**Background**

We are a start-up that treats street and orchard trees against pests. Today a worker walks the path with a knapsack and breathes the mist. We need a radio-controlled tracked spraying robot that drives along paved or gravel paths and mists the trees on both sides. The first ten must be with users this season. After that we expect 40 a year.

**Goals**

- Carry a payload of 20 kg, drive at 1.1 m/s and turn on the spot.
- Work for 2 hours per charge at an average draw of 600 W.
- Spray both sides at once for at least 15 minutes per fill.
- Release the mist at least 1.25 m above the ground, with the aim of each side adjustable to at least 50 degrees above and below level.
- Let one person change the battery on site within five minutes.
- Let two people push a dead robot off the path.

**Constraints**

- Pass a 900 mm gate with the spray outlets in any position. Length at most 1.1 m, height at most 2.4 m.
- At most 140 kg with an empty tank.
- Climb, and hold still on, 15 degree slopes. Pass over roots and stones 40 mm high.
- Branches may push the top of the fixed structure with 100 N.
- Outdoor use in rain and spray drift, 0 to 40 °C, IP54.
- The electrical system is 48 V, to suit the chargers that our crews own.
- An emergency stop to ISO 13850 on the machine. Loss of radio must also stop it, on a slope too.
- Build cost of about €7,000 at 40 a year. We have no money for tooling before the first units have proved themselves.

---

## What the path and the slope ask for

1. **Drive torque.** I size for 160 kg: the 140 kg limit plus the payload.
   - A 15 degree slope takes 160 × 9.81 × sin 15° = 406 N. Rolling at an assumed 10% of weight adds 157 N.
   - An 11-tooth sprocket on a 60 mm track pitch has a radius of 11 × 60 / 2π = 105 mm, so each side needs 563 × 0.105 / 2 = 30 N m.
   - Turning on the spot, with 540 mm of track on the ground, 550 mm between tracks and a friction of 0.7, takes 0.7 × 1,570 × 0.54 / 4 / 0.55 = 270 N per track, or 28 N m, plus about 8 N m for rolling.

2. **Motors lengthwise, with worm reducers.** In-line gearmotors across the hull are the obvious layout. Two 125 mm motors with 42.3 mm brakes already take 335 mm, and only 315 mm is free between the drive housings' inner faces, before any gears. So each motor lies along the hull and drives a 30:1 worm reducer.
   - Torque: 2.4 × 30 × 0.72 = 52 N m per side.
   - Speed: 3,000 / 30 = 100 rpm, and 100 × 0.66 m = 66 m/min, or 1.1 m/s.
   - The price is the worm's 28% loss.

3. **A separate bearing for track pull.** The sprocket overhangs the reducer. A turned 6061 housing carries a 6205 bearing and a seal close behind the sprocket hub, so the reducer's own bearings don't take the track pull alone. The keyed shaft is C45.

## Tracks that clear roots and fit the gate

4. **Running gear.** The tracks are bought, 150 mm wide. Three road rollers a side stand 270 mm apart, which is 4.5 track pitches, so the middle roller is between lugs when the end ones are over them. The idler is raised: its lowest lug is 133 mm above the ground, so the track meets a root on a slope. There is no suspension, which saves cost and costs ride comfort.

5. **Side frames.** Each is a pair of laser-cut 4 mm S355 plates, 159 mm apart. The roller axles and spacers tie them together. Rollers and idlers are turned acetal with sealed 6004 bearings. One M12 screw moves each idler through 40 mm to tension the track.
   - The plates' lower edge passes 14 mm below the road axles' centres. The 20 mm kept round the top rollers would put it 6 mm lower, too low for stones on loose gravel.
   - The ground pushes the axles up, away from the steel under their holes, so that steel is loaded only when the edge sits on a stone. Stones reach only the inner plate, as the outer one stands over the track. With the robot's whole 1,570 N on one stone, and each part taken as a simple beam, the 7 mm under a 16 mm hole sees 1,570 × 16 / 4 / (4 × 7² / 6) = 192 MPa. The 24 mm strip under the longest window, 234 mm, sees 1,570 × 234 / 4 / (4 × 24² / 6) = 239 MPa. S355 yields at 355 MPa.

6. **Moving a dead robot.** A worm with a brake can't be pushed. With its four bolts out, each sprocket idles on its 45 mm pilot, and a 52 mm end cap keeps it on. Nothing brakes it then, and on a 15 degree slope it would roll off by itself, with 406 N against 157 N of rolling resistance. So each robot comes with two wedges, set under the tracks' downhill ends before the bolts come out, and a rope from the uphill tow eyes, with two turns round a tree. Wedges and rope aren't in the model yet. One person then holds it by the rope while the other draws the wedges, even if it rolls more easily than assumed and pulls with nearly the full 406 N.

## A dry hull without tooling

7. **Hull.** A mould loses at this volume: even €10,000 of tooling would add €250 to each of the first 40. The hull is 2.5 mm S355, laser-cut, bent, welded and powder coated. A 6 mm aluminium deck closes it and carries the mast. Panel and hatch seal on 6 mm foam squeezed to 4 mm.

8. **Battery at the front, tank at the rear.** They partly balance each other. 48 V × 30 Ah = 1,440 Wh, which at 600 W lasts 2.4 hours. The battery slides out over the hatch's sill.

9. **Cooling.** A hooded fan draws air in through a filter in the hatch, past battery, driver and motors, and out through the pump box's vents. With an estimated 220 W of losses and 55 m³/h (0.0153 m³/s), the rise is 220 / (0.0153 × 1.2 × 1,005) = 12 K.

10. **Pump box.** It stands on the deck, so every liquid joint is above the hull and its electronics. It is routed from 9 mm plywood and painted, which needs no tool and suits the cost aim.

## Mist from 1.4 m and higher

11. **Mast.** A driven lift would add a motor, guides and cost for a height that seldom changes. Three aluminium tubes of 70, 60 and 45 mm are bolted together instead, and spare holes let the middle one sit up to 150 mm lower. The mast passes through the box to the deck, so the plywood doesn't carry it.
    - 100 N at the top of the swivel blocks, 1.29 m above the upper socket bolt, gives 129 N m. The drilled 70 × 2 tube has a section modulus of about 5,900 mm³ there, so the stress is 22 MPa. Three times that at a hole's edge, 66 MPa, is still under the 170 MPa or so at which 6063-T6 yields.

12. **Lances.** Each is a bent stainless tube on a swivel, held by a wing screw, with a pin that stops it 60 degrees above and below level. The right one stands up and the left one hangs down. Motors would need wiring and sealing at the mast's top, for an aim that one can set by hand before a run.

13. **Flow.** The tank holds 17 litres. With tank and bin that makes 17 + 1.2 + 1.15 = 19.4 kg. Hollow-cone nozzles with 1.0 mm orifices pass an estimated 0.46 L/min each at 5 bar, so a fill lasts 17 / 0.92 = 18 minutes. The pump is rated at 5 L/min, and a 5 bar relief valve returns what the nozzles leave to the tank.

## Stopping on a slope

14. **Brakes and stop circuit.** Spring-applied 4 N m brakes act through the 30:1 reducers. One contact of the stop button drops the main contactor and the 12 V converter. The second cuts brakes, valves and the driver's enable input. The converter is fed ahead of the contactor, so motors driven downhill can't keep the brakes lifted. On loss of radio the control board drops the brakes.

15. **Cables and hoses.** Main current runs in 10 mm² cable through a 60 A fuse and an isolator. Pump, valves and receiver unplug at four keyed sockets in the deck. Two hoses climb the mast, 10 mm bore on the left and 6 mm on the right.

## Making

- Laser-cut and bent: hull, fork, battery tray and holder, lid brackets.
- Laser-cut flat: frames, tension bars, sprockets, shaft end caps, deck, mast foot plate, panel, hatch, equipment plate, gaskets.
- Turned: wheels, axles, spacers, shafts, hubs, housings, mast sleeves and cap, spindles, nozzles.
- Milled: manifold, cross head, swivel blocks.
- Sawn: mast tubes, foot socket, bushes, cleats. Bent from tube: lances. Routed: box and lids.
- Bought: tracks, motors, reducers, brakes, bearings, battery, driver, converter, pump, valves, tank, bin, wedges, rope. Made to order as a circuit board: control board.
- Frame plates, axles and spacers are masked from coating where bolts clamp them, so that axles and spacers seat on bare metal.

## Assembly and service

1. Press the studs into the hull, weld in its end walls, coat it and set the rivet nuts.
2. Bolt on the inner frames, rollers and spacers. Push the drive housings out through the walls from inside.
3. Add gearmotors, sprockets and idlers, then tracks and outer frames.
4. Fit the electronics and battery tray, then the deck, then the switch panel.
5. Add the pump box, then the rear lid with its tank unit built up on the bench.
6. Fit the middle lid, mast, hoses and front lid. The battery and its hatch go in last.

For service, the middle lid opens onto plugs, valves and two hose clips. The rear lid lifts off with bin, tank, cock and strainer once these clips and four side screws are undone and the drain hose is drawn from its holder.

## Check against the brief

| Target | Verdict |
|---|---|
| Payload 20 kg | Met by calculation: 200 N spread over the 9 mm lid, 349 mm wide, bends it at about 2 MPa, and even weak plywood takes about 20 MPa |
| 1.1 m/s | Met at the motors' rated speed |
| Turn on the spot | Met by calculation: about 36 of 52 N m |
| 2 hours at 600 W, 48 V | Met by calculation with a new, warm battery: 2.4 hours; near 0 °C to be tested. Below 1,200 / 1,440 = 83% of its capacity, through cold or age, it misses and a larger pack is needed. Whether the crews' chargers suit a LiFePO4 pack and its 10 A socket is still to be asked of the buyer |
| 15 minutes per fill | 18 by estimate; flow to be tested |
| Outlets 1.25 m up | Met: 1.55 m at the lowest point of the swing, 1.40 m with the mast lowered |
| Aim 50 degrees | Met: 60 each way |
| Battery change in five minutes | To be tested; six hatch screws need a key |
| Pushing when dead | Sprockets can be freed; effort to be tested |
| 900 mm gate | Met: 702 mm over the outer axle bolts, 778 mm with both lances straight out |
| Length, height | Met: 983 mm at full take-up; 2.11 m with a lance upright |
| 140 kg empty | Budget 105 kg; the parts come to about 119 kg by estimate; to be weighed |
| 15 degree slope | Met by calculation: 30 of 52 N m; the front should lift only near 33 degrees, an estimate |
| Holding on the slope | To be tested |
| 40 mm roots and stones | Met on paving: the side frames' lower edge is 53 mm up. Not shown on loose gravel: if the 12 mm lugs sink in fully, 53 − 12 = 41 mm is left, where an edge 6 mm lower would leave 35 mm. That spares only 1 mm, so it is to be tested on loose gravel, where the tracks may sink deeper than their lugs. If they do, larger road rollers must lift the frames |
| 100 N at the top | Tubes met by calculation, 22 MPa at most, or 66 MPa at the holes' edges, against 170 MPa; the mast's foot and the deck are to be tested |
| IP54, 0 to 40 °C, stop circuit, radio loss | To be tested. For ISO 13850 the panel still lacks a yellow ground behind the red button, and the control board must wait for a fresh start command after the button's release |
| €7,000 | Not costed; sheet metal, plywood, bought drives and the bolted mast serve it. Suppliers' prices, and delivery times for the first ten this season, must be obtained before release |

**Weak spots still open**

- The unstayed mast should sway near 8 Hz, by estimate. The lugs, 60 mm apart, excite that at about 0.5 m/s, so crews should not linger at that speed. The sway must be measured before release; if it builds up, the mast needs stays or stiffer tubes.
- The low side frames, not the hull, set the ground clearance.
- Most of the pump's flow only circulates.

design.py (build123d, millimetres) builds the pieces and their assembly, and ends with product, the parts list, where each made piece names the folder of its shop programs. Its other words: bodies: what moves as one, the first standing still; joins: how the copies of a body hold; joints: a tree, each at 0 in the pose drawn; stops: copies that meet at the end of a range; couples: gears, screws, belts and cables; rolls: how it runs on the floor; cables: drawn only; order: each copy with the way it comes from, and how far; show: about six seconds of the product at work; along: threaded on before the wire is fixed; carries: the load of its use; yearly: how many are made in a year; spec: the ratings, loads, sizes and flows of such a product; drives: what moves each axis; tools: tool points with their payload. Part 1 of 5:

FILE: design.py
"""Tracked spraying robot: a two-track chassis with a tank, a pump and a mast that carries two misting lances.

x runs across, y along the travel (the switch panel is at -y), z up. Pairs are numbered left first.
"""
import math

from build123d import *


SIDES = (-1, 1)
UP = (Align.CENTER, Align.CENTER, Align.MIN)
DOWN = (Align.CENTER, Align.CENTER, Align.MAX)

# ---- Threads and fasteners
G14, G14_PITCH, G14_DRILL = 13.157, 1.337, 11.8  # pipe thread G1/4, ISO 228
PITCH = {3: 0.5, 4: 0.7, 5: 0.8, 6: 1, 8: 1.25, 10: 1.5, 12: 1.75}
CLEAR = {3: 3.2, 4: 4.5, 5: 5.5, 6: 6.6, 8: 9, 10: 11, 12: 13}
CAP_HEAD = {4: (7, 3), 5: (8.5, 4), 6: (10, 5), 8: (13, 6)}  # ISO 4762: head, key
BUTTON_HEAD = {3: (5.7, 1.65, 2), 6: (10.5, 3.3, 4)}  # ISO 7380: head, height, key
FLANGE_HEAD = {8: (13, 8.1, 18, 1.2), 10: (15, 9.2, 22.3, 1.5)}  # DIN 6921: flats, height, flange, rim
FLANGE_NUT = {4: (7, 4.6, 10, 0.8), 6: (10, 6, 14.2, 1.1), 10: (15, 10, 21.8, 1.5)}  # DIN 6923
LOCK_NUT = (10, 5.2, 7)  # ISO 7040 M6: flats, hexagon, height
LARGE_WASHER, SMALL_WASHER = (6.4, 18, 1.6), (5.3, 10, 1)  # ISO 7093 M6 and ISO 7089 M5: bore, outside, thickness
BONDED_SEAL = (13.74, 20.57, 2.03)  # for G1/4
TEE_NUT, TEE_NUT_HOLE = (17, 1.2, 6.5, 8), 6.5  # M5: flange, its thickness, barrel, height
CLINCH_NUT, CLINCH_HOLE = (11, 4, 0.9), 8.7  # M6: body, height, shank
RIVET_HOLE, RIVET_HEAD, RIVET_HEAD_T, RIVET_THREAD, RIVET_L = 9, 13, 1.5, (4.7, 11.2), 18  # closed-end rivet nut M6, as set; depths from the sheet's face
RIVET_ROOM = RIVET_HEAD + 0.6
WHEEL_BEARING = (20, 27, 42, 12)  # 6004: bore, inner ring, outside, width
DRIVE_BEARING = (25, 33.6, 52, 15)  # 6205
CLIP_GROOVE = {20: 19, 25: 23.9}  # DIN 471
CLIP_T, CLIP_SLOT = 1.2, 1.3
BORE_CLIP_GROOVE, BORE_CLIP_T, BORE_CLIP_SLOT = 55, 2, 2.15  # DIN 472 for a 52 bore
KEY_W, KEY_H, KEY_SEAT, KEY_TOP = 8, 7, 8.5, 15.8  # DIN 6885 on a 25 shaft; seat and top from the axis

# ---- Hull
HULL_W = 350
HULL_T, HULL_R = 2.5, 3
HULL_BOTTOM, HULL_KNEE, HULL_TOP = 108, 240, 345
REAR_FOOT, REAR_KNEE = -428, -450
HULL_FRONT = 350
SLOPE_RUN = HULL_TOP - HULL_KNEE  # the panel's wall slopes at 45 degrees
REAR_TOP = REAR_KNEE + SLOPE_RUN
LIP = 36  # the rim that carries the deck
WALL_SHOULDER = 69.5  # up the slope from its middle, where the rear wall passes under the rim
WALL_NECK, WALL_NIP = HULL_W / 2 - LIP - 0.5, HULL_R + 0.5  # the end walls clear the tub's rim and bends
HULL_IN = HULL_W / 2 - HULL_T
FLOOR_Z = HULL_BOTTOM + HULL_T
GASKET_T, GASKET_SET = 2.2, RIVET_HEAD_T  # soft 2 mm EPDM foam with its adhesive back, free and squeezed: the deck stops on the heads of its rivet nuts
FOAM_T, FOAM_SET = 6, 4  # panel and hatch stop on spacer heads over thick foam, which still seals where a cover bows or a wall is wavy
BILGE_AT, BILGE_HOLE = (145, -60), 12.3  # a drain plug lets condensation out of the floor
DECK_T = 6  # carries the mast
DECK_L, DECK_Y = HULL_FRONT - REAR_TOP, (HULL_FRONT + REAR_TOP) / 2
DECK_Z = HULL_TOP + GASKET_SET
DECK_TOP = DECK_Z + DECK_T
DECK_SCREWS = [(s * 157, -300 + 145 * k) for s in SIDES for k in range(5)]

# ---- Battery hatch in the front wall
HATCH, HATCH_T, HATCH_Z, HATCH_WINDOW, HATCH_SEAL = (346, 226), 5, 223, (280, 186), 16
HATCH_SCREWS = [(s * 158, 95 * k) for s in SIDES for k in (-1, 0, 1)]

# ---- Cooling: air comes in through the hatch, passes battery, driver and gearmotors, and leaves under the rear lid and through the box's vents
FILTER_FACE, FILTER_H, FILTER_BODY, FILTER_DEPTH, FILTER_CUT = 148, 8, 124, 16, 125
FILTER_MAT, FILTER_MAT_T = 118, 12
FAN_AT, FAN_BORE, FAN_BASE, FAN_H, HOOD_D, HOOD_RIM, HOOD_TOP = (0, -235), 88, 116, 35, 120, 28, 54
FAN_HOLES = [(s * 50, t * 50) for s in SIDES for t in SIDES]

# ---- Switch panel; places are across and up the slope from its middle
PANEL_W, PANEL_H, PANEL_T = 346, 132, 5
PANEL_WINDOW = (304, 108, 14)  # width, height, corner radius
PANEL_SCREWS = [(s * 161, t * 57) for s in SIDES for t in SIDES]
METER_AT, METER_FACE, METER_BODY = (-104, 40), (95, 29), (86, 22)
POWER_AT, POWER_HOLE = (-20, 0), 19.2
STOP_AT, STOP_HOLE = (21, -13), 22.3
CHARGE_AT, CHARGE_HOLE = (70, 38), 20.2
ISOLATOR_AT, ISOLATOR_HOLE, ISOLATOR_FLAT = (64, -13), 22.3, 10
ISOLATOR_D, ISOLATOR_DEPTH, ISOLATOR_STUDS, ISOLATOR_STUD_L = 46, 33, 14, 14  # M8 studs, far enough apart for lugs and nuts
COIL_FUSE_AT, COIL_FUSE_HOLE = (3, -44), 15.3

# ---- Track: 150 x 60, 36 links
TRACK_X, TRACK_W, TRACK_PITCH, TRACK_LINKS = 275, 150, 60, 36
BAND_T, LUG_H = 10, 12
LUG_ROWS = [(-75, -7, 7), (-64, -7, LUG_H), (-42, -7, LUG_H), (-14, 7, LUG_H), (14, 7, LUG_H), (42, -7, LUG_H), (64, -7, LUG_H), (75, -7, 7)]  # across, lead, height
LUG_FOOT, LUG_TIP = 24, 14
HORN_IN, HORN_OUT, HORN_H = 9, 23, 15  # two rows of guide horns
TOOTH_WINDOW = (26, 14)

# ---- Wheels, as (y, z)
TEETH, SPROCKET_T, SPROCKET_R, TOOTH_H = 11, 10, 100, 14
SPROCKET_AT = (-355, 175)
SPROCKET_PILOT, SPROCKET_PCD, SPROCKET_BOLTS = 45, 74, 4
SPOKES, SPOKE_W, SPOKE_FROM, SPOKE_TO = 6, 14, 54, 86
ROLLER_D, IDLER_D, WHEEL_W = 90, 140, 90
GROOVE_W, GROOVE_DEPTH = 52, 18  # clears the horns
WHEEL_BORE, WHEEL_SEAT, WHEEL_SEAT_DEPTH = 38, 43.7, 13
TOLERANCE_RING = (41.97, 44)  # a slit ring of thin corrugated spring strip, at its free height: it presses on each 6004 and its seat, and stays tight as the acetal warms
END_FLOAT = 0.6  # lets a roller grow along its axle
IDLER_HOLES, IDLER_HOLE, IDLER_HOLE_PCD = 6, 20, 74
ROAD_Z = BAND_T + LUG_H + ROLLER_D / 2
ROAD_PITCH = 4.5 * TRACK_PITCH  # so the middle roller is between two lugs while the end rollers are over theirs, and the hull doesn't nod
ROAD_ROLLERS = [(-250 + ROAD_PITCH * k, ROAD_Z) for k in range(3)]
TOP_ROLLERS = [(-215, 258), (10, 258)]
ROLLERS = ROAD_ROLLERS + TOP_ROLLERS
IDLER_AT = (406, 225)  # the far end of the track
TAKE_UP = (-32, 8)
TRACK_WHEELS = [(*SPROCKET_AT, SPROCKET_R), (*ROAD_ROLLERS[0], ROLLER_D / 2), (*ROAD_ROLLERS[-1], ROLLER_D / 2), (*IDLER_AT, IDLER_D / 2),
                (*TOP_ROLLERS[1], ROLLER_D / 2), (*TOP_ROLLERS[0], ROLLER_D / 2)]

# ---- Side frames
INNER_T, OUTER_T, AXLE_L = 4, 4, 159
INNER_X = HULL_W / 2 + INNER_T  # the faces between which the axles stand
OUTER_X = INNER_X + AXLE_L
SPACERS = [(190, 249), (300, 140)]  # the upper one lies 25 under the horns, so that the top run may sag its usual 10 to 15
FRAME_BOLTS = [(-385, 278), (-237, 135), (16, 135)]
FRAME_EDGE, FRAME_FOOT, WINDOW_R = 20, 14, 12  # the outline runs closer under the road axles, to clear stones where the lugs sink in
FRAME_WINDOWS = [[(-230, 77), (2, 77), (-8, 248), (-197, 248)], [(38, 77), (272, 77), (272, 160), (205, 224), (28, 246)], [(296, 168), (340, 162), (372, 200), (266, 200)]]
DRIVE_WINDOW = [(-284, 150), (-258, 118), (-233, 254), (-345, 262), (-292, 214)]
TOW_EYES, EYE_D, EYE_EDGE = [(-415, 315), (460, 237)], 24, 23  # in the inner plates, for towing and lashing
INNER_SEAT, SEAT_FLATS, OUTER_SEAT = 16, 14, 15  # holes that take the spigots of axles and spacers; the flats hold them while their bolts are turned
SPIGOT_L, SPIGOT_PLAY = 3.5, 0.3
AXLE_D, AXLE_COLLAR = 19.98, 25  # a g6 seat for the 6004
AXLE_TAP, AXLE_DRILL, AXLE_BORE, AXLE_BORE_L, AXLE_SINK = 33, 39, 10.5, 10, 11  # M10 in each end, counterbored so that the bolt has a length to stretch
BEARING_X = (TRACK_X - WHEEL_W / 2 + WHEEL_SEAT_DEPTH - WHEEL_BEARING[3], TRACK_X + WHEEL_W / 2 - WHEEL_SEAT_DEPTH)
COLLAR_L = BEARING_X[0] - INNER_X
CLIP_Z = BEARING_X[1] + WHEEL_BEARING[3] + END_FLOAT - INNER_X
SPACER_D = 22

# ---- Take-up
FORK_T, FORK_R, FORK_H, FORK_BACK, FORK_PLAY = 6, 10, 40, 101, 0.5
FORK_W = 2 * (OUTER_X - TRACK_X - FORK_PLAY)
IDLER_COLLAR_L = TRACK_X - FORK_W / 2 - FORK_PLAY - INNER_X
AXLE_FLATS, FLATS_L = 16, FORK_T + 2 * FORK_PLAY
RING_D, RING_BORE, RING_L = 25, 20.2, 12
BAR_Y, BAR_T, BAR_H, BAR_PLAY, TENON_H, TENON_L = 238, 12, 40, 0.8, 24, 3.5
TENSION_L, JAM_NUT_H, WELD_NUT_H = 80, 6, 9.5

# ---- Final drive; lengths run outward from the reducer's face
REDUCER_W, REDUCER_L, REDUCER_OFFSET, REDUCER_NECK = 85, 120, 50, 80  # size 50 worm reducer
REDUCER_SPIGOT, REDUCER_PCD, REDUCER_HUB = 70, 85, 92
HOUSING_FLANGE, HOUSING_FLANGE_T, HOUSING_NOSE, HOUSING_L, HOUSING_BORE = 110, 15, 66, 83, 45
HOUSING_RECESS, HOUSING_RECESS_DEPTH = 70.05, 4
HOUSING_HOLE = HOUSING_NOSE + 0.5
DRIVE_X = HULL_IN - HOUSING_FLANGE_T
REDUCER_X = DRIVE_X - REDUCER_W / 2
DRIVE_BEARING_Z = 54
DRIVE_SHOULDER = DRIVE_BEARING_Z + DRIVE_BEARING[3]
SEAL_D, SEAL_W, SEAL_Z = 35, 7, 75.5
SHAFT_SEAT, HOUSING_SEAT = 25.01, 51.99  # k5 and M6 for the 6205
SHAFT_D, SHAFT_STEP, SHAFT_STEP_L, SHAFT_START, SHAFT_END = 24.98, 31, 4, -87, 130
HUB_Z, HUB_L, HUB_FLANGE, HUB_FLANGE_T = 86, 45, 96, 12
END_CAP_D, END_CAP_T = 52, 5  # wider than the pilot: with its four bolts out the sprocket idles there, captive, and a dead robot can be pushed or towed
HUB_FACE = TRACK_X - SPROCKET_T / 2 - DRIVE_X - HUB_Z
KEYS = {"reducer": (-42, 50), "hub": (108, 32)}  # middle, length
MOTOR_SQUARE, MOTOR_L, MOTOR_PCD, MOTOR_FLANGE_T, MOTOR_PLUGS = 80, 125, 90, 8, (-16, 16)
MOTOR_PLUG_BACK, MOTOR_PLUG_H = 100, 12
MOTOR_Y, MOTOR_Z = SPROCKET_AT[0] + REDUCER_NECK, SPROCKET_AT[1] + REDUCER_OFFSET
BRAKE_D, BRAKE_L, BRAKE_PCD, BRAKE_PLUG = 87, 42.3, 72, 28
BRAKE_FLANGE_T, BRAKE_BORE, BRAKE_KEY, BRAKE_GAP = 6, 14, 5, 0.1  # the disc is clamped on the brake's own steel flange; it is drawn released
BRAKE_Y = MOTOR_Y + MOTOR_L
RATIO = 30

# ---- Electrics
BATTERY, BATTERY_Y = (220, 250, 170), 182
BATTERY_Z = HATCH_Z - HATCH_WINDOW[1] / 2 + 1  # just over the hatch's sill, so that it slides straight out
BATTERY_PLUGS = {"power": ((80, 50), (26, 46)), "charge": ((-80, 130), (16, 24))}  # across and up its front face; size
PLUG_NOSE, PLUG_H, HANDLE_W, HANDLE_H = 10, 22, 112, 30
TRAY_T, TRAY_R, TRAY_L, TRAY_LIP, TRAY_PLAY, TRAY_WELL = 2, 2, 318, 20, 2.5, 120  # studs, nuts and strap lie in the well, under the battery
TRAY_Z = FLOOR_Z + TRAY_T
HOLDER_T, HOLDER_R, HOLDER_W, HOLDER_H = 3, 3, 100, 70
PAD, PAD_AT = (30, 40), (33, 46)
HOLDER_STUDS, STRAP_STUDS = [(s * 30, -149) for s in SIDES], [(0, -107), (0, 80)]
BATTERY_STUDS = HOLDER_STUDS + STRAP_STUDS
PLATE_T = 3
PLATE_Z = FLOOR_Z + PLATE_T
PLATE_OUTLINE = [(62, -420), (62, -118), (122, -118), (122, 21), (-122, 21), (-122, -118), (-62, -118), (-62, -420)]
PLATE_STUDS = [(s * x, y) for s in SIDES for x, y in ((109, 8), (50, -285))]
FOOT_T = 3  # feet of the bought units
DRIVER, DRIVER_AT = (190, 130, 50), (0, -48)
DRIVER_HOLES = [(s * 88, t * 45) for s in SIDES for t in SIDES]
DRIVER_PLUGS = {"left motor": (-62, -25), "right motor": (62, -25), "left hall": (-38, -48), "right hall": (38, -48), "serial": (0, -48)}
DRIVER_POSTS = {"minus": (-20, 35), "plus": (20, 5)}
CONVERTER, CONVERTER_AT, CONVERTER_HOLES = (74, 74, 32), (0, -280), [(0, -44), (0, 44)]
CONTACTOR_D, CONTACTOR_H, CONTACTOR_AT, CONTACTOR_HOLES = 54, 58, (0, -166), [(-36, 0), (36, 0)]
CONTACTOR_POSTS = {"in": (14, 0), "out": (-14, 0)}
COIL_POSTS = {"plus": (0, -17), "minus": (0, 17)}
PRECHARGE, PRECHARGE_AT, PRECHARGE_HOLES = (60, 28, 24), (0, -211), [(-38, 0), (38, 0)]
PRECHARGE_LEADS = {"out": (-22, 7), "coil minus": (-8, 7), "coil plus": (0, 7), "in": (22, 7), "on": (-16, -7), "minus": (12, -7)}
FUSE_BOX, FUSE_AT, FUSE_HOLES = (64, 28, 30), (312, 210), [(-40, 0), (40, 0)]  # upright on the right wall, just inside the hatch
FUSE_ENTRY = 20  # the cables go in under its cover at the ends, so high over the wall
P_CLIP_W, P_CLIP_T = 10, 1.2
CABLE_CLIP, HOSE_HOLDER = (7, 11.5, 4), (16, 17, 5)  # P-clips: bore, reach to the screw, its thread
P_CLIPS = {"plus": (1, (150, 150)), "minus": (1, (150, 285)), "charge": (-1, (150, 225))}  # side wall, (y, z) of the cable
WALL_STUDS = [(1, (FUSE_AT[0], FUSE_AT[1] + up)) for up, _ in FUSE_HOLES] + [(side, (y, z + side * CABLE_CLIP[1])) for side, (y, z) in P_CLIPS.values()]
POST_H = 12
UNIT_STUDS = [(at[0] + x, at[1] + y) for at, holes in ((DRIVER_AT, DRIVER_HOLES), (CONVERTER_AT, CONVERTER_HOLES), (CONTACTOR_AT, CONTACTOR_HOLES), (PRECHARGE_AT, PRECHARGE_HOLES))
              for x, y in holes]
BOARD, BOARD_AT, BOARD_R = (110, 80, 1.6), (0, -379), 3  # under the switch panel
BOARD_HOLES = [(s * 50, t * 35) for s in SIDES for t in SIDES]
STANDOFF_D, STANDOFF_L = 4.2, 12
BOARD_Z = FLOOR_Z + STANDOFF_L
BOARD_PLUGS = {"supply": (-47, -12), "pump": (-29, 24), **{name: (-9 + 15 * k, 24) for k, name in enumerate(("left brake", "left valve", "right valve", "right brake"))},
               "stop": (-26, 35), "fan": (50, 10), "serial": (44, -19), "receiver": (-11, -30)}
SOCKETS_AT, SOCKET_PITCH = (101, 46), 32  # keyed M12 sockets, screwed into the deck under the middle lid
DECK_SOCKETS = {name: (SOCKETS_AT[0] + s * SOCKET_PITCH / 2, SOCKETS_AT[1] + t * SOCKET_PITCH / 2)
                for name, s, t in (("pump", 1, -1), ("left valve", -1, -1), ("right valve", -1, 1), ("receiver", 1, 1))}
M12_THREAD, M12_PITCH, M12_FLANGE_T, M12_TAIL, M12_REACH, M12_PLUG_L = 16, 1.5, 4, 15, 8.5, 55
RECEIVER, RECEIVER_AT, RECEIVER_HOLES = (45, 28, 16), (70, 255), [(-30, 0), (30, 0)]  # in the front bay, away from the tank

# ---- Pump box
BOX_W, BOX_H, BOX_REAR, BOX_FRONT = 360, 126, -340, 305
BOX_Z = DECK_TOP + LARGE_WASHER[2]  # on washers, so that rain and leaks run out under it
PLY_T, REBATE = 9, 4
BOX_L, BOX_Y = BOX_FRONT - BOX_REAR, (BOX_FRONT + BOX_REAR) / 2
INSET = PLY_T - REBATE
PANE_W = BOX_W - 2 * INSET
BOX_FLOOR_Z, BOX_TOP = BOX_Z + PLY_T, BOX_Z + BOX_H
LID_Z = BOX_TOP - PLY_T
VENT, VENT_AT = (100, 46), (-212, 398)
BOX_STUDS = [(s * 128, y) for s in SIDES for y in (VENT_AT[0], 250)]  # the rear nuts are reached through the vents
SCREW_ROOM, STUD_ROOM, SOCKET_WINDOW = 14, 8, 72
CLEAT_W, CLEAT_H, CLEAT_L, PILOT_D = 25, 20, 110, 2.4
CLEAT_YS, CLEAT_SCREWS = (62, 208), (-38, 38)  # a straight driver reaches the deck's screws between the cleats
CLEAT_X = BOX_W / 2 - PLY_T - CLEAT_W / 2
SHELF_END = -12  # the rear lid lifts off with bin, tank, cock and strainer; the middle one opens onto their two hose clips, the valves and the plugs
BRACKET_T, BRACKET_R, BRACKET_L, BRACKET_H, BRACKET_IN = 2.5, 3, 204, 32, 110  # two angles under the rear lid take the bin's screws
BRACKET_X = BOX_W / 2 - PLY_T - 0.2
SIDE_SCREWS, SIDE_SCREW_DROP = (-60, 60), 20  # they hold the angles from outside the box
LID_SCREWS = [y + run for y in CLEAT_YS for run in CLEAT_SCREWS]
FINGER_AT, FINGER_D, BOLT_NOTCH = (0, 20), 25, (18, 50)  # the middle lid lifts by this hole, past the heads of the mast's bolts
LID_GAP, WOOD_HOLE, WOOD_HEAD = 1, 4, 7

# ---- Bin and tank
BIN_W, BIN_L, BIN_H, BIN_T, BIN_Y = 410, 300, 210, 3, -220
BIN_RIBS = ((0, 5), (38, 3), (170, 3), (188, 3), (206, 4))  # height, thickness
BIN_RIB_DEPTH, BIN_TAPER = 10, 4
BIN_BOLTS = [(s * 125, t * 85) for s in SIDES for t in SIDES]
BIN_DRAINS, BIN_DRAIN_D = [(s * 186, t * 100) for s in SIDES for t in SIDES], 6  # rain and spills run off outside the box
TANK, TANK_T, TANK_R = (380, 270, 184), 3, 24  # 17 litres
TANK_Z = BOX_TOP + BIN_T
TANK_PORTS = {"outlet": (10, 15), "return": (-92, 150)}  # across and up the front face
TANK_BOSS, TANK_BOSS_L, PORT_HOLE = 24, 14, 27
TANK_FRONT = BIN_Y + TANK[1] / 2
FILLER_AT, FILLER_D, FILLER_H = (0, -75), 70, 15
WEBBING_W, WEBBING_T, CHANNEL = 25, 1.5, (34, 10)

# ---- Mast and head
MAST_Y = 150
MAST_WALL = 2
FOOT_PLATE, FOOT_PLATE_T = 120, 6
FOOT_STUDS = [(s * 47, t * 47) for s in SIDES for t in SIDES]
MAST_Z = DECK_TOP + FOOT_PLATE_T
SOCKET_D, SOCKET_WALL, SOCKET_L, DRAIN_D, DRAIN_Z = 76.1, 2.6, 220, 6, 15
SOCKET_BOLTS = (150, 200)  # above the foot plate
LAP, LAP_BOLTS, SLEEVE_RIM, SLEEVE_PLAY = 100, (25, 75), 5, 0.4
MAST_STEPS = 3  # further holes, by which the middle tube is bolted up to 150 lower; it has no lift drive
BORE_PLAY = 0.7  # in a raw tube's bore
# Each cross bolt passes through a bush that bears inside the inner tube, and draws the far walls solid together, which takes up the play.
BUSH_D, BUSH_WALL, BUSH_HOLE = 10, 1.5, 10.5
BUSH_L = {"socket": 72, "lower": 63, "upper": 51, "cap": 47}
LOWER_TUBE = (70, MAST_Z, 1240)  # diameter, from, to
MIDDLE_TUBE = (60, LOWER_TUBE[2] - LAP, 1505)
UPPER_TUBE = (45, MIDDLE_TUBE[2] - LAP, 1775)
CAP_D, CAP_SOCKET, CAP_TOP, CAP_BOLT = 52, 25, 15, 13
CAP_SCREWS = [(-13, 0), (13, 0)]
HEAD = (226, 40, 20)
HEAD_Z = UPPER_TUBE[2] + CAP_TOP
HEAD_SINK, HEAD_SINK_DEPTH = 11, 10

# ---- Swivels; a block's origin is on the pivot, in the face toward the lance
PIVOT_X, BLOCK_IN, BLOCK_OUT, BLOCK_L, BLOCK_H = 105, 44, 16, 50, 40
PIVOT_Y, PIVOT_Z = MAST_Y + BLOCK_L / 2, HEAD_Z + HEAD[2] + BLOCK_H / 2
BLOCK_SCREWS = [(-35, -38), (-19, -25)]
SWIVEL_BORE, SWIVEL_DEPTH, WATERWAY, PORT_DEPTH = 16, 31, 8, 12
JOURNAL_BORE, JOURNAL_DEPTH = 18, 18  # wider than the seal's bore, so that the O-ring passes the wing screw's hole untouched
CLAMP_Y, CLAMP_L, CLAMP_CLEAR = 11.5, 40, 20  # wing screw
KEEPER_L, KEEPER_GAP = 12, 0.5  # a set screw in the same groove keeps the spindle in when the wing screw is slack
PIN_D, PIN_HOLE, PIN_L, PIN_R, PIN_ANGLE, PIN_DEPTH, PIN_DRILL = 6, 5.98, 16, 17, 30, 12, 12.6  # stop pin
PIN_AT = Vector(-PIN_R, 0, 0).rotate(Axis.Y, PIN_ANGLE)
SPINDLE_D, JOURNAL_D, SPINDLE_L, SPINDLE_BORE, SPINDLE_DRILL = 15.9, 17.94, 29, 6, 47
SPINDLE_FLANGE, SPINDLE_FLANGE_T, SPINDLE_BOSS, SPINDLE_H = 38, 4, 24, 26
CLAMP_GROOVE, CLAMP_GROOVE_W = 14, 6.4
RING_GROOVE, RING_GROOVE_W, RING_Z = 12.8, 2.7, 24  # for an O-ring 12 x 2
NOTCH_W, SWING = 8, 60  # the notch lets the nozzle point so far above and below level
LANCE_D, LANCE_WALL, LANCE_R, LANCE_BEND = 12, 2, 36, 60
LANCE_SOCKET, LANCE_SEAT, LANCE_Z = 12.2, 4, 15
LONG_LANCE = (192, 47)  # straights before and after the bend; the right lance stands up and the left one hangs down
LANCE_RISE = 90 - LANCE_BEND
NOZZLE_D, NOZZLE_NECK, NOZZLE_SOCKET, NOZZLE_THREAD, NOZZLE_PITCH = 18, 12, 8, 14, 1.5
NOZZLE_RELIEF, NOZZLE_RELIEF_W, NOZZLE_THREAD_L, NOZZLE_NOSE, NOZZLE_NOSE_L, NOZZLE_BORE = 11.8, 3, 11, 11.9, 8, 6.5
NOZZLE_L = NOZZLE_NECK + NOZZLE_THREAD_L + NOZZLE_NOSE_L
CORE_D, CORE_L, DISC_D, DISC_T, ORIFICE = 8, 6, 12, 1.5, 1
CORE_BORE, CORE_END = 6.2, 1.5  # the core is a cup that opens toward the lance
SWIRL_WAYS, SWIRL_D, SWIRL_R, SWIRL_ANGLE = 2, 1, 2.2, 55  # narrow ways, slanted from the axis, spin the water into a hollow cone
WASHER_BORE, WASHER_T, WASHER_SET = 7.5, 2, 1.7  # flat seal, free and squeezed
NOZZLE_CAP_D, NOZZLE_CAP_END, NOZZLE_CAP_MOUTH = 19, 2, 7
NOZZLE_CAP_L = NOZZLE_L - NOZZLE_NECK + WASHER_SET + DISC_T + NOZZLE_CAP_END  # it seats on the body's shoulder
NOZZLE_CAP_TAP = NOZZLE_THREAD_L + 3 * NOZZLE_PITCH  # the tap's lead runs out beyond the body's thread
NOZZLE_CAP_DRILL = NOZZLE_CAP_TAP + 1.5 * NOZZLE_PITCH
NOZZLE_CAP_POCKET = DISC_D + 0.1  # centres disc, seal and the body's nose on one axis

# ---- Liquid circuit
FLOW_H = 25
FLOW_Z = BOX_FLOOR_Z + FLOW_H
HOSE = {10: 16, 6: 10}  # bore: outside
BARB_L, BARB_HEX_H, ELBOW_BODY, ELBOW_K, ELBOW_TAIL, ELBOW_GAP = 24, 6, 14, 8.4, 19, 2
VALVE_XS, VALVE_L, VALVE_LIFT, UNION_L = (-135, -92), 46, 2, 24
VALVE_Y = MAST_Y - ELBOW_K - ELBOW_GAP - VALVE_L / 2
MANIFOLD, MANIFOLD_END = (110, 40, 40), -45
MANIFOLD_Y = VALVE_Y - VALVE_L / 2 - UNION_L - MANIFOLD[1] / 2
MANIFOLD_SCREWS, GALLERY_D, GALLERY_L = [(-20, 12), (-100, -12)], 10, 98
TAP_RUN_OUT = 3
RELIEF_X, RELIEF_L, RELIEF_OUT, RELIEF_BOSS = TANK_PORTS["return"][0], 62, 40, 12
RELIEF_THREAD_L = 11  # R1/4, ISO 7: it seals on its taper, clear of the manifold's face, so that its outlet can be turned to point up
RETURN_Y = MANIFOLD_Y - MANIFOLD[1] / 2 - ELBOW_GAP - RELIEF_OUT  # the return hose rises through the lids' joint
PUMP_AT, PUMP_HEAD, PUMP_AXIS = (30, -48), (50, 62, 60), 36
PUMP_FEET, PUMP_FOOT_H = [(x, s * 40) for x in (42, 102) for s in SIDES], 8
HOSE_R, SUCTION_LOOP = 40, -150
# Cock and strainer stand on the rear lid, ahead of the bin. With the cock shut the strainer opens on a full tank; turned the other way, the cock drains it.
COCK_BODY, COCK_REACH, COCK_BALL, COCK_BORE, COCK_TURN = 26, 21, 16, 7, 90
COCK_AT = (TANK_PORTS["outlet"][0], TANK_FRONT + UNION_L + COCK_REACH, TANK_Z + TANK_PORTS["outlet"][1])
STRAINER_D, STRAINER_H, STRAINER_NECK, STRAINER_AT = 44, 56, 12, (PUMP_AT[0] - 2 * HOSE_R, COCK_AT[1])
STRAINER_INLET = (COCK_AT[0] - COCK_REACH - STRAINER_AT[0], 0, COCK_AT[2] - BOX_TOP)
STRAINER_HOLE, STRAINER_SHIFT = 28, 4.5  # room in the lid to draw the cock off its union
DRAIN_HOLDER_AT = (230, 440)  # (y, z) of the drain hose's free end, stowed on the right side of the box
TIE_ZS, TIE_W, TIE_T = (1020, 1530), 4.8, 1.2
LEFT_HOSE = [(-160, 130, 660), (-128, 85, 735), (-66, 28, 762), (2, 32, 776), (12, 86, 825), (-28, 100, 925), (-58, 105, TIE_ZS[0]), (-69, 114, 1125), (-68, 115, 1280),
             (-77, 115, 1390), (-89, 115, TIE_ZS[1]), (-96, 115, 1650)]
RIGHT_HOSE = [(-68, 150, 640), (-45, 150, 820), (-41, 150, TIE_ZS[0]), (-42, 150, 1240), (-44, 150, 1400), (-56, 150, TIE_ZS[1]), (-65, 134, 1595), (-31, 116, 1655),
              (38, 114, 1700), (90, 116, 1742)]


# ---- Sketches and places that several pieces share

def folded(corners, t, r):
    """Section of a bent strip: corners lie on one face, the metal is to their left, and every bend has the inner radius r."""
    points = [Vector(*c) for c in corners]
    ways = [(b - a).normalized() for a, b in zip(points, points[1:])]
    lefts = [Vector(-w.Y, w.X) for w in ways]
    with BuildSketch() as section:
        with BuildLine():
            for depth in (0, t):
                here = points[0] + lefts[0] * depth
                for k in range(1, len(ways)):
                    turn = math.atan2(ways[k - 1].cross(ways[k]).Z, ways[k - 1].dot(ways[k]))
                    back = (r + t if turn > 0 else r) * math.tan(abs(turn) / 2)
                    start, end = points[k] - ways[k - 1] * back + lefts[k - 1] * depth, points[k] + ways[k] * back + lefts[k] * depth
                    Line(here, start)
                    TangentArc(start, end, tangent=ways[k - 1])
                    here = end
                Line(here, points[-1] + lefts[-1] * depth)
            for k in (0, -1):
                Line(points[k], points[k] + lefts[k] * t)
        make_face()
    return section.sketch


def wraps(wheels):
    """For wheels (x, y, r) in anticlockwise order: the outward directions at which a taut band meets and leaves each."""
    leaves = [math.atan2(b[1] - a[1], b[0] - a[0]) - math.acos((a[2] - b[2]) / math.dist(a[:2], b[:2])) for a, b in zip(wheels, wheels[1:] + wheels[:1])]
    return [(leaves[k - 1], leaves[k - 1] + (leaves[k] - leaves[k - 1]) % math.tau) for k in range(len(wheels))]


def rim(wheel, angle, extra=0.0):
    return wheel[0] + (wheel[2] + extra) * math.cos(angle), wheel[1] + (wheel[2] + extra) * math.sin(angle)


def band(wheels, extra=0.0):
    """The area inside a taut band round the wheels, grown by extra."""
    angles = wraps(wheels)
    with BuildSketch() as area:
        with BuildLine():
            for k, (wheel, (meets, leaves)) in enumerate(zip(wheels, angles)):
                Line(rim(wheels[k - 1], meets, extra), rim(wheel, meets, extra))
                ThreePointArc(rim(wheel, meets, extra), rim(wheel, (meets + leaves) / 2, extra), rim(wheel, leaves, extra))
        make_face()
    return area.sketch


def track_runs():
    """Length of the pitch line round each wheel, and of the straight run after it."""
    angles, after = wraps(TRACK_WHEELS), TRACK_WHEELS[1:] + TRACK_WHEELS[:1]
    return [((b - a) * (w[2] + BAND_T / 2), math.dist(rim(w, b), rim(n, b))) for w, n, (a, b) in zip(TRACK_WHEELS, after, angles)]


def on_track(along, height):
    """The point at a distance along the pitch line from the sprocket's rearmost tooth, and a height over the band's inner face."""
    angles, runs = wraps(TRACK_WHEELS), track_runs()
    length = sum(map(sum, runs))
    s = (along * length / (TRACK_LINKS * TRACK_PITCH) + (math.pi - angles[0][0] % math.tau) * (SPROCKET_R + BAND_T / 2)) % length
    for wheel, (meets, leaves), (arc, run) in zip(TRACK_WHEELS, angles, runs):
        if s <= arc:
            return rim(wheel, meets + s / (wheel[2] + BAND_T / 2), height)
        if s <= arc + run:
            x, y = rim(wheel, leaves, height)
            return x - (s - arc) * math.sin(leaves), y + (s - arc) * math.cos(leaves)
        s -= arc + run


def rounded(corners, r):
    with BuildSketch() as area:
        Polygon(*corners, align=None)
        fillet(area.vertices(), r)
    return area.sketch


def half_section(corners):
    """A turned piece's half section, from (diameter, z) corners."""
    with BuildSketch(Plane.XZ) as section:
        Polygon(*[(d / 2, z) for d, z in corners], align=None)
    return section.sketch


def drilled(d, mouth, depth, tap=0, tap_depth=0):
    """Half section corners of a blind hole on the axis, from its point to its mouth; depths are signed along z."""
    point = [(0, mouth + depth + math.copysign(0.18 * d, depth)), (d, mouth + depth)]
    return point + ([(d, mouth + tap_depth), (tap, mouth + tap_depth), (tap, mouth)] if tap else [(d, mouth)])


def turned(corners):
    with BuildPart() as body:
        revolve(half_section(corners), Axis.Z)
    return body.part


def bore_hole(d, depth, tap=0, tap_depth=0):
    """A drilled blind hole with its point, and its thread, going down from z = 0."""
    return turned([*drilled(d, 0, -depth, tap, -tap_depth), (0, 0)])


def circle_of(pcd, count, start=45):
    return [(pcd / 2 * math.cos(math.radians(start + 360 * k / count)), pcd / 2 * math.sin(math.radians(start + 360 * k / count))) for k in range(count)]


def moved(points, by):
    return [(x + by[0], y + by[1]) for x, y in points]


def between(a, b, z):
    """y on the line from a to b, both (y, z), at the height z."""
    return a[0] + (b[0] - a[0]) * (z - a[1]) / (b[1] - a[1])


def facing(origin, way):
    """A place whose z axis points the given way."""
    return Plane(origin, z_dir=way).location


def outward(side, x, at):
    """A place x from the middle on the cross axis through at = (y, z); its z axis points away from the middle."""
    return Pos(side * x, *at) * Rot(0, 90 * side, 0)


def inward(side, x, at):
    return Pos(side * x, *at) * Rot(0, -90 * side, 0)


def under(x, y, z):
    return Pos(x, y, z) * Rot(180, 0, 0)


def upright(side, x, t):
    """Place of a flat piece drawn in (y, z), t thick, whose inner face is x from the middle."""
    return Plane.YZ.offset(x if side > 0 else -x - t).location


REAR_SLOPE = Plane(((0, (REAR_KNEE + REAR_TOP) / 2, (HULL_KNEE + HULL_TOP) / 2)), x_dir=(1, 0, 0), z_dir=(0, -1, 1))
FRONT_FACE = Plane((0, HULL_FRONT, HATCH_Z), x_dir=(-1, 0, 0), z_dir=(0, 1, 0))
HATCH_FACE = FRONT_FACE.offset(FOAM_SET + HATCH_T).location
PANEL_FACE = REAR_SLOPE.offset(FOAM_SET + PANEL_T).location
REAR_LOWER = ((REAR_FOOT, HULL_BOTTOM), (REAR_KNEE, HULL_KNEE))
REDUCER_BOLTS = circle_of(REDUCER_PCD, 4)
HULL_BOLTS = TOP_ROLLERS + SPACERS + FRAME_BOLTS


# ---- Hull

def make_hull_tub():
    half, low, high = HULL_W / 2, HULL_BOTTOM + HULL_T + HULL_R, HULL_TOP - HULL_T - HULL_R
    rear, rear_top = between(*REAR_LOWER, low), REAR_KNEE + high - HULL_KNEE
    with BuildPart() as tub:
        with BuildSketch(Plane.XZ):
            add(folded([(LIP - half, HULL_TOP), (-half, HULL_TOP), (-half, HULL_BOTTOM), (half, HULL_BOTTOM), (half, HULL_TOP), (half - LIP, HULL_TOP)], HULL_T, HULL_R))
        extrude(amount=-REAR_KNEE + 1, both=True)
        with BuildSketch(Plane.YZ):
            Polygon((rear, 0), (HULL_FRONT, 0), (HULL_FRONT, DECK_TOP), (rear_top, DECK_TOP), (rear_top, high), (REAR_KNEE, HULL_KNEE), (rear, low), align=None)
            with Locations(SPROCKET_AT):
                Circle(HOUSING_HOLE / 2, mode=Mode.SUBTRACT)
            with Locations(*moved(REDUCER_BOLTS, SPROCKET_AT)):
                Circle(CLEAR[8] / 2, mode=Mode.SUBTRACT)
            with Locations(*HULL_BOLTS):
                Circle(CLEAR[10] / 2, mode=Mode.SUBTRACT)
        extrude(amount=HULL_W, both=True, mode=Mode.INTERSECT)
        with Locations(*[(x, y, HULL_TOP) for x, y in DECK_SCREWS]):
            Hole(RIVET_HOLE / 2, HULL_T)
        with Locations(*[(x, y, FLOOR_Z) for x, y in PLATE_STUDS + moved(BATTERY_STUDS, (0, BATTERY_Y))]):
            Hole(3, HULL_T)  # for M6 clinch studs
        with Locations(*[outward(side, half, at) for side, at in WALL_STUDS]):
            Hole(2, HULL_T)  # for M4 clinch studs
        with Locations((*BILGE_AT, FLOOR_Z)):
            Hole(BILGE_HOLE / 2, HULL_T)
    return tub.part


def make_rear_wall():
    foot, knee = (between(*REAR_LOWER, FLOOR_Z), FLOOR_Z), REAR_LOWER[1]
    lower = Plane((0, *foot), x_dir=(1, 0, 0), z_dir=(0, foot[1] - knee[1], knee[0] - foot[0]))
    with BuildPart() as wall:
        with BuildSketch(Plane.YZ):
            add(folded([(REAR_TOP + LIP, HULL_TOP), (REAR_TOP, HULL_TOP), knee, foot], HULL_T, HULL_R))
        extrude(amount=HULL_IN, both=True)
        with BuildSketch(REAR_SLOPE):
            Polygon((WALL_NECK, WALL_SHOULDER), (HULL_IN - WALL_NIP, WALL_SHOULDER), (HULL_IN, WALL_SHOULDER - 5), (HULL_IN, SLOPE_RUN), (WALL_NECK, SLOPE_RUN), align=None)
            mirror(about=Plane.YZ)
        extrude(amount=LIP, both=True, mode=Mode.SUBTRACT)
        with BuildSketch(lower):
            Polygon((HULL_IN - WALL_NIP, 0), (HULL_IN, 0), (HULL_IN, WALL_NIP), align=None)
            mirror(about=Plane.YZ)
        extrude(amount=2 * HULL_T, both=True, mode=Mode.SUBTRACT)
        with BuildSketch(REAR_SLOPE):
            RectangleRounded(*PANEL_WINDOW)
            with Locations(*PANEL_SCREWS):
                Circle(RIVET_HOLE / 2)
        extrude(amount=-HULL_T, mode=Mode.SUBTRACT)
    return wall.part


def make_front_wall():
    shoulder = HULL_TOP - HULL_T - WALL_NIP
    with BuildPart() as wall:
        with BuildSketch(Plane.YZ):
            add(folded([(HULL_FRONT, FLOOR_Z), (HULL_FRONT, HULL_TOP), (HULL_FRONT - LIP, HULL_TOP)], HULL_T, HULL_R))
        extrude(amount=HULL_IN, both=True)
        with BuildSketch(Plane.XZ):
            Polygon((WALL_NECK, shoulder), (HULL_IN, shoulder), (HULL_IN, HULL_TOP), (WALL_NECK, HULL_TOP), align=None)
            Polygon((HULL_IN - WALL_NIP, FLOOR_Z), (HULL_IN, FLOOR_Z), (HULL_IN, FLOOR_Z + WALL_NIP), align=None)
            mirror(about=Plane.YZ)
        extrude(amount=-HULL_FRONT, mode=Mode.SUBTRACT)
        with BuildSketch(FRONT_FACE):
            RectangleRounded(*HATCH_WINDOW, 10)
            with Locations(*HATCH_SCREWS):
                Circle(RIVET_HOLE / 2)
        extrude(amount=-HULL_T, mode=Mode.SUBTRACT)
    return wall.part


def make_battery_hatch():
    with BuildPart() as hatch:
        with BuildSketch():
            RectangleRounded(*HATCH, 8)
            RectangleRounded(FILTER_CUT, FILTER_CUT, 1, mode=Mode.SUBTRACT)
            with Locations(*HATCH_SCREWS):
                Circle(CLEAR[6] / 2, mode=Mode.SUBTRACT)
        extrude(amount=-HATCH_T)
    return hatch.part


def make_hatch_gasket():
    with BuildPart() as gasket:
        with BuildSketch():
            RectangleRounded(HATCH[0] - 4, HATCH_WINDOW[1] + 2 * HATCH_SEAL, 8)
            RectangleRounded(*HATCH_WINDOW, 10, mode=Mode.SUBTRACT)
            with Locations(*HATCH_SCREWS):
                Circle(RIVET_ROOM / 2, mode=Mode.SUBTRACT)
        extrude(amount=FOAM_T)
    return gasket.part


DECK_STUDS = moved(FOOT_STUDS, (0, MAST_Y)) + BOX_STUDS
FAN_STUDS = moved(FAN_HOLES, FAN_AT)


def make_deck():
    with BuildPart() as deck:
        with BuildSketch():
            with Locations((0, DECK_Y)):
                RectangleRounded(HULL_W, DECK_L, 5)
            for d, places in ((CLEAR[6], DECK_SCREWS), (6, DECK_STUDS), (4, FAN_STUDS), (FAN_BORE, [FAN_AT]), (M12_THREAD, DECK_SOCKETS.values())):  # the clinch studs seal their own holes
                with Locations(*places):
                    Circle(d / 2, mode=Mode.SUBTRACT)
        extrude(amount=DECK_T)
    return deck.part


def make_deck_gasket():
    with BuildPart() as gasket:
        with BuildSketch():
            with Locations((0, DECK_Y)):
                RectangleRounded(HULL_W - 12, DECK_L - 12, 5)
                RectangleRounded(HULL_W - 2 * LIP + 4, DECK_L - 2 * LIP + 4, 5, mode=Mode.SUBTRACT)
            with Locations(*DECK_SCREWS):
                Circle(RIVET_ROOM / 2, mode=Mode.SUBTRACT)
        extrude(amount=GASKET_T)
    return gasket.part


def make_switch_panel():
    with BuildPart() as panel:
        with BuildSketch():
            RectangleRounded(PANEL_W, PANEL_H, 4)
            with Locations(*PANEL_SCREWS):
                Circle(CLEAR[6] / 2, mode=Mode.SUBTRACT)
            with Locations(METER_AT):
                RectangleRounded(METER_BODY[0] + 0.4, METER_BODY[1] + 0.4, 1, mode=Mode.SUBTRACT)
            for at, d in ((POWER_AT, POWER_HOLE), (STOP_AT, STOP_HOLE), (CHARGE_AT, CHARGE_HOLE), (ISOLATOR_AT, ISOLATOR_HOLE), (COIL_FUSE_AT, COIL_FUSE_HOLE)):
                with Locations(at):
                    Circle(d / 2, mode=Mode.SUBTRACT)
            with Locations((ISOLATOR_AT[0] + ISOLATOR_FLAT + 0.15, ISOLATOR_AT[1])):  # a flat keeps the isolator from turning
                Rectangle(2, ISOLATOR_HOLE, align=(Align.MIN, Align.CENTER))
        extrude(amount=-PANEL_T)
    return panel.part


def make_panel_gasket():
    with BuildPart() as gasket:
        with BuildSketch():
            RectangleRounded(PANEL_W - 4, PANEL_H - 2, 4)
            RectangleRounded(*PANEL_WINDOW, mode=Mode.SUBTRACT)
            with Locations(*[(u + math.copysign(RIVET_ROOM / 2, u), v + math.copysign(RIVET_ROOM / 2, v)) for u, v in PANEL_SCREWS]):  # it passes inside the screws
                RectangleRounded(2 * RIVET_ROOM, 2 * RIVET_ROOM, RIVET_ROOM / 2, mode=Mode.SUBTRACT)
        extrude(amount=FOAM_T)
    return gasket.part


# ---- Side frames and wheels

def frame_blank(rear):
    """What both frame plates share: the outline round the axles, the windows, the idler's slot and the tension bar's mortise."""
    lobes = [(*ROAD_ROLLERS[0], FRAME_FOOT), (*ROAD_ROLLERS[-1], FRAME_FOOT), (IDLER_AT[0] + TAKE_UP[1], IDLER_AT[1], FRAME_EDGE + 8), (*TOP_ROLLERS[1], FRAME_EDGE), *rear]
    with BuildSketch() as plate:
        add(band(lobes))
        for window in FRAME_WINDOWS:
            add(rounded(window, WINDOW_R), mode=Mode.SUBTRACT)
        with Locations((IDLER_AT[0] + sum(TAKE_UP) / 2, IDLER_AT[1])):
            SlotOverall(TAKE_UP[1] - TAKE_UP[0] + 10, CLEAR[10], mode=Mode.SUBTRACT)  # its ends stop the M10 lock bolt
        with Locations((BAR_Y + BAR_T / 2, IDLER_AT[1])):
            RectangleRounded(BAR_T + BAR_PLAY, TENON_H + BAR_PLAY, 0.5, mode=Mode.SUBTRACT)
    return plate.sketch


def keyed_seat():
    with BuildSketch() as seat:
        Circle(INNER_SEAT / 2)
        Rectangle(INNER_SEAT + 1, SEAT_FLATS, mode=Mode.INTERSECT)
    return seat.sketch


def make_inner_frame():
    with BuildPart() as frame:
        with BuildSketch():
            add(frame_blank([(*FRAME_BOLTS[0], FRAME_EDGE - 4), (*SPROCKET_AT, HOUSING_FLANGE / 2 + 3)]))
            for eye, root in zip(TOW_EYES, (FRAME_BOLTS[0], (IDLER_AT[0] + TAKE_UP[1] + EYE_EDGE + 7, IDLER_AT[1] + 2))):
                add(band([(*eye, EYE_EDGE), (*root, EYE_EDGE + 1)]))
            add(rounded(DRIVE_WINDOW, WINDOW_R / 2), mode=Mode.SUBTRACT)
            with Locations(*ROLLERS, *SPACERS):
                add(keyed_seat(), mode=Mode.SUBTRACT)
            for d, places in ((HOUSING_HOLE, [SPROCKET_AT]), (CLEAR[8], moved(REDUCER_BOLTS, SPROCKET_AT)), (CLEAR[10], FRAME_BOLTS), (EYE_D, TOW_EYES)):
                with Locations(*places):
                    Circle(d / 2, mode=Mode.SUBTRACT)
        extrude(amount=INNER_T)
    return frame.part


def make_outer_frame():
    with BuildPart() as frame:
        with BuildSketch():
            add(frame_blank([(*TOP_ROLLERS[0], FRAME_EDGE)]))
            with Locations(*ROLLERS, *SPACERS):
                Circle(OUTER_SEAT / 2, mode=Mode.SUBTRACT)
        extrude(amount=OUTER_T)
    return frame.part


def wheel_section(d):
    """Two rims that straddle the track's horns, with a bearing seat under each."""
    end, groove, seat, root = WHEEL_W / 2, GROOVE_W / 2, WHEEL_W / 2 - WHEEL_SEAT_DEPTH, d - 2 * GROOVE_DEPTH
    half = [(WHEEL_BORE, seat), (WHEEL_SEAT, seat), (WHEEL_SEAT, end - 0.5), (WHEEL_SEAT + 1, end), (d - 4, end), (d, end - 2), (d, groove), (root, groove)]
    return half_section(half + [(across, -z) for across, z in half[::-1]])


def make_roller():
    with BuildPart() as roller:
        revolve(wheel_section(ROLLER_D), Axis.Z)
    return roller.part


def make_idler():
    with BuildPart() as idler:
        revolve(wheel_section(IDLER_D), Axis.Z)
        with PolarLocations(IDLER_HOLE_PCD / 2, IDLER_HOLES):
            Hole(IDLER_HOLE / 2)
    return idler.part


def axle_tap(mouth, way):
    """Half section corners of the counterbored M10 hole in an axle's end."""
    floor = mouth + way * AXLE_BORE_L
    return [*drilled(10 - PITCH[10], mouth, way * AXLE_DRILL, 10, way * AXLE_TAP)[:-1], (10, floor), (AXLE_BORE, floor), (AXLE_BORE, mouth + way * (AXLE_SINK - AXLE_BORE) / 2), (AXLE_SINK, mouth)]


def spigoted(corners):
    """A bar that stands between the frame plates, from its outside's corners, with a tapped spigot on each end; the inner one has two flats."""
    inner, outer, end = INNER_SEAT - SPIGOT_PLAY, OUTER_SEAT - SPIGOT_PLAY, AXLE_L + SPIGOT_L
    with BuildPart() as bar:
        revolve(half_section([*axle_tap(-SPIGOT_L, 1), (inner - 1, -SPIGOT_L), (inner, 0.5 - SPIGOT_L), (inner, 0), *corners,
                              (outer, AXLE_L), (outer, end - 0.5), (outer - 1, end), *axle_tap(end, -1)[::-1]]), Axis.Z)
        with Locations(*[(s * ((SEAT_FLATS - SPIGOT_PLAY) / 2 + 1), 0) for s in SIDES]):
            Box(2, INNER_SEAT, SPIGOT_L, align=DOWN, mode=Mode.SUBTRACT)
    return bar.part


def make_roller_axle():
    return spigoted([(AXLE_COLLAR - 1, 0), (AXLE_COLLAR, 0.5), (AXLE_COLLAR, COLLAR_L), (AXLE_D, COLLAR_L), (AXLE_D, CLIP_Z), (CLIP_GROOVE[20], CLIP_Z),
                     (CLIP_GROOVE[20], CLIP_Z + CLIP_SLOT), (AXLE_D, CLIP_Z + CLIP_SLOT), (AXLE_D, AXLE_L - 0.3), (AXLE_D - 0.6, AXLE_L)])


def make_frame_spacer():
    return spigoted([(SPACER_D - 1, 0), (SPACER_D, 0.5), (SPACER_D, AXLE_L - 0.5), (SPACER_D - 1, AXLE_L)])


def make_idler_axle():
    with BuildPart() as axle:
        revolve(half_section([*axle_tap(0, 1), (AXLE_COLLAR - 1, 0), (AXLE_COLLAR, 0.5), (AXLE_COLLAR, IDLER_COLLAR_L), (AXLE_D, IDLER_COLLAR_L), (AXLE_D, AXLE_L - 0.5), (AXLE_D - 1, AXLE_L),
                              *axle_tap(AXLE_L, -1)[::-1]]), Axis.Z)
        with Locations(*[(0, s * (AXLE_FLATS / 2 + 2), AXLE_L) for s in SIDES]):  # the fork holds it by these flats while its bolts are turned
            Box(AXLE_D, 4, FLATS_L, align=DOWN, mode=Mode.SUBTRACT)
    return axle.part

def make_idler_ring():
    with BuildPart() as ring:
        Cylinder(RING_D / 2, RING_L, align=UP)
        Hole(RING_BORE / 2)
        chamfer(ring.edges().filter_by(GeomType.CIRCLE).group_by(Axis.Z)[-1], 0.3)
    return ring.part


def make_idler_fork():
    half = FORK_W / 2
    with BuildPart() as fork:
        extrude(folded([(-half, FORK_H), (-half, -FORK_BACK), (half, -FORK_BACK), (half, FORK_H)], FORK_T, FORK_R), amount=FORK_H / 2, both=True)
        with BuildSketch(Plane.YZ):
            Circle(FORK_H / 2)
            Rectangle(FORK_BACK + 1, FORK_H, align=(Align.MAX, Align.CENTER))
        extrude(amount=FORK_W, both=True, mode=Mode.INTERSECT)
        with BuildSketch(Plane.YZ):
            Circle((WHEEL_BEARING[0] + FORK_PLAY) / 2)
        extrude(amount=-half, mode=Mode.SUBTRACT)
        with BuildSketch(Plane.YZ):  # the outer leg is keyed on the axle's flats
            Circle((WHEEL_BEARING[0] + FORK_PLAY) / 2)
            Rectangle(AXLE_FLATS + FORK_PLAY, FORK_H, mode=Mode.INTERSECT)
        extrude(amount=half, mode=Mode.SUBTRACT)
        with Locations(facing((0, -FORK_BACK, 0), (0, -1, 0))):
            Hole(CLEAR[12] / 2, FORK_T)
    return fork.part


def make_tension_bar():
    with BuildPart() as bar:
        with BuildSketch():
            Rectangle(AXLE_L - BAR_PLAY, BAR_H)
            Rectangle(AXLE_L + 2 * TENON_L, TENON_H)
            with Locations((TRACK_X - (INNER_X + OUTER_X) / 2, 0)):
                Circle(CLEAR[12] / 2, mode=Mode.SUBTRACT)
        extrude(amount=BAR_T)
    return bar.part


# ---- Final drive

def spoke_windows():
    with BuildSketch() as windows:
        Circle(SPOKE_TO)
        Circle(SPOKE_FROM, mode=Mode.SUBTRACT)
        with PolarLocations(SPOKE_TO / 2, SPOKES):
            Rectangle(SPOKE_TO + 2, SPOKE_W, mode=Mode.SUBTRACT)
        fillet(windows.vertices(), 7)
    return windows.sketch


def make_sprocket():
    tip = SPROCKET_R + TOOTH_H
    with BuildPart() as sprocket:
        with BuildSketch():
            Circle(SPROCKET_R)
            with PolarLocations(0, TEETH, start_angle=180):
                add(rounded([(SPROCKET_R - 12, -16), (tip, -5), (tip, 5), (SPROCKET_R - 12, 16)], 3))
            add(spoke_windows(), mode=Mode.SUBTRACT)
            with Locations(*circle_of(SPROCKET_PCD, SPROCKET_BOLTS)):
                Circle(CLEAR[8] / 2, mode=Mode.SUBTRACT)
            Circle(SPROCKET_PILOT / 2 + 0.15, mode=Mode.SUBTRACT)
        extrude(amount=SPROCKET_T)
    return sprocket.part


def make_sprocket_hub():
    bore, back = DRIVE_BEARING[0] + 0.02, HUB_FACE - HUB_FLANGE_T
    with BuildPart() as hub:
        revolve(half_section([(bore + 1, 0), (SPROCKET_PILOT - 2, 0), (SPROCKET_PILOT, 1), (SPROCKET_PILOT, back), (HUB_FLANGE, back), (HUB_FLANGE, HUB_FACE), (SPROCKET_PILOT, HUB_FACE),
                              (SPROCKET_PILOT, HUB_L - 1), (SPROCKET_PILOT - 2, HUB_L), (bore, HUB_L), (bore, 0.5)]), Axis.Z)
        Box(KEY_TOP, KEY_W, HUB_L, align=(Align.MIN, Align.CENTER, Align.MIN), mode=Mode.SUBTRACT)
        with Locations(*circle_of(SPROCKET_PCD, SPROCKET_BOLTS)):
            Hole(4)  # M8
    return hub.part


def make_shaft_end_cap():
    with BuildPart() as cap:
        Cylinder(END_CAP_D / 2, END_CAP_T, align=UP)
        Hole(CLEAR[10] / 2)
    return cap.part


def make_drive_shaft():
    groove, step = DRIVE_BEARING_Z - CLIP_SLOT, DRIVE_SHOULDER + SHAFT_STEP_L
    with BuildPart() as shaft:
        revolve(half_section([(0, SHAFT_START), (SHAFT_D - 2, SHAFT_START), (SHAFT_D, SHAFT_START + 1), (SHAFT_D, groove), (CLIP_GROOVE[25], groove), (CLIP_GROOVE[25], DRIVE_BEARING_Z),
                              (SHAFT_SEAT, DRIVE_BEARING_Z), (SHAFT_SEAT, DRIVE_SHOULDER), (SHAFT_STEP, DRIVE_SHOULDER), (SHAFT_STEP, step - 2), (SEAL_D, step + 2), (SEAL_D, HUB_Z), (SHAFT_D, HUB_Z),
                              (SHAFT_D, SHAFT_END - 1), (SHAFT_D - 2, SHAFT_END), *axle_tap(SHAFT_END, -1)[::-1]]), Axis.Z)
        with BuildSketch(Plane.YZ.offset(KEY_SEAT)):
            for middle, length in KEYS.values():
                with Locations((0, middle)):
                    SlotOverall(length, KEY_W, rotation=90)
        extrude(amount=KEY_H, mode=Mode.SUBTRACT)
    return shaft.part


def make_drive_housing():
    seat, slot = HOUSING_SEAT, DRIVE_SHOULDER + BORE_CLIP_SLOT
    with BuildPart() as housing:
        revolve(half_section([(HOUSING_RECESS + 1, 0), (HOUSING_FLANGE - 2, 0), (HOUSING_FLANGE, 1), (HOUSING_FLANGE, HOUSING_FLANGE_T), (HOUSING_NOSE, HOUSING_FLANGE_T),
                              (HOUSING_NOSE, HOUSING_L - 1), (HOUSING_NOSE - 2, HOUSING_L), (seat + 1, HOUSING_L), (seat, HOUSING_L - 0.5), (seat, slot), (BORE_CLIP_GROOVE, slot),
                              (BORE_CLIP_GROOVE, DRIVE_SHOULDER), (seat, DRIVE_SHOULDER), (seat, DRIVE_BEARING_Z), (HOUSING_BORE, DRIVE_BEARING_Z), (HOUSING_BORE, HOUSING_RECESS_DEPTH),
                              (HOUSING_RECESS, HOUSING_RECESS_DEPTH), (HOUSING_RECESS, 0.5)]), Axis.Z)
        with Locations(*REDUCER_BOLTS):
            Hole(CLEAR[8] / 2)
    return housing.part


# ---- Inside the hull

def make_equipment_plate():
    with BuildPart() as plate:
        with BuildSketch():
            add(rounded(PLATE_OUTLINE, 6))
            for d, places in ((CLEAR[6], PLATE_STUDS), (4, UNIT_STUDS), (STANDOFF_D, moved(BOARD_HOLES, BOARD_AT))):
                with Locations(*places):
                    Circle(d / 2, mode=Mode.SUBTRACT)
        extrude(amount=PLATE_T)
    return plate.part


def make_battery_tray():  # two ledges with lips, and a well between them
    lip, ledge = BATTERY[0] / 2 + TRAY_PLAY + TRAY_T, BATTERY_Z - TRAY_Z
    half = [(TRAY_WELL / 2, 0), (TRAY_WELL / 2, ledge), (lip, ledge), (lip, ledge + TRAY_LIP)]
    with BuildPart() as tray:
        with BuildSketch(Plane.XZ):
            add(folded([(-x, z) for x, z in half[::-1]] + half, TRAY_T, TRAY_R))
        extrude(amount=TRAY_L / 2, both=True)
        with Locations(*BATTERY_STUDS):
            Hole(CLEAR[6] / 2)
    return tray.part


HOLDER_Y = -BATTERY[1] / 2 - FOAM_SET


def make_battery_holder():  # the strap draws the battery down and back against it
    with BuildPart() as holder:
        with BuildSketch(Plane.YZ):
            add(folded([(-TRAY_L / 2, 0), (HOLDER_Y, 0), (HOLDER_Y, HOLDER_H)], HOLDER_T, HOLDER_R))
        extrude(amount=HOLDER_W / 2, both=True)
        with Locations(*HOLDER_STUDS):
            Hole(CLEAR[6] / 2)
    return holder.part
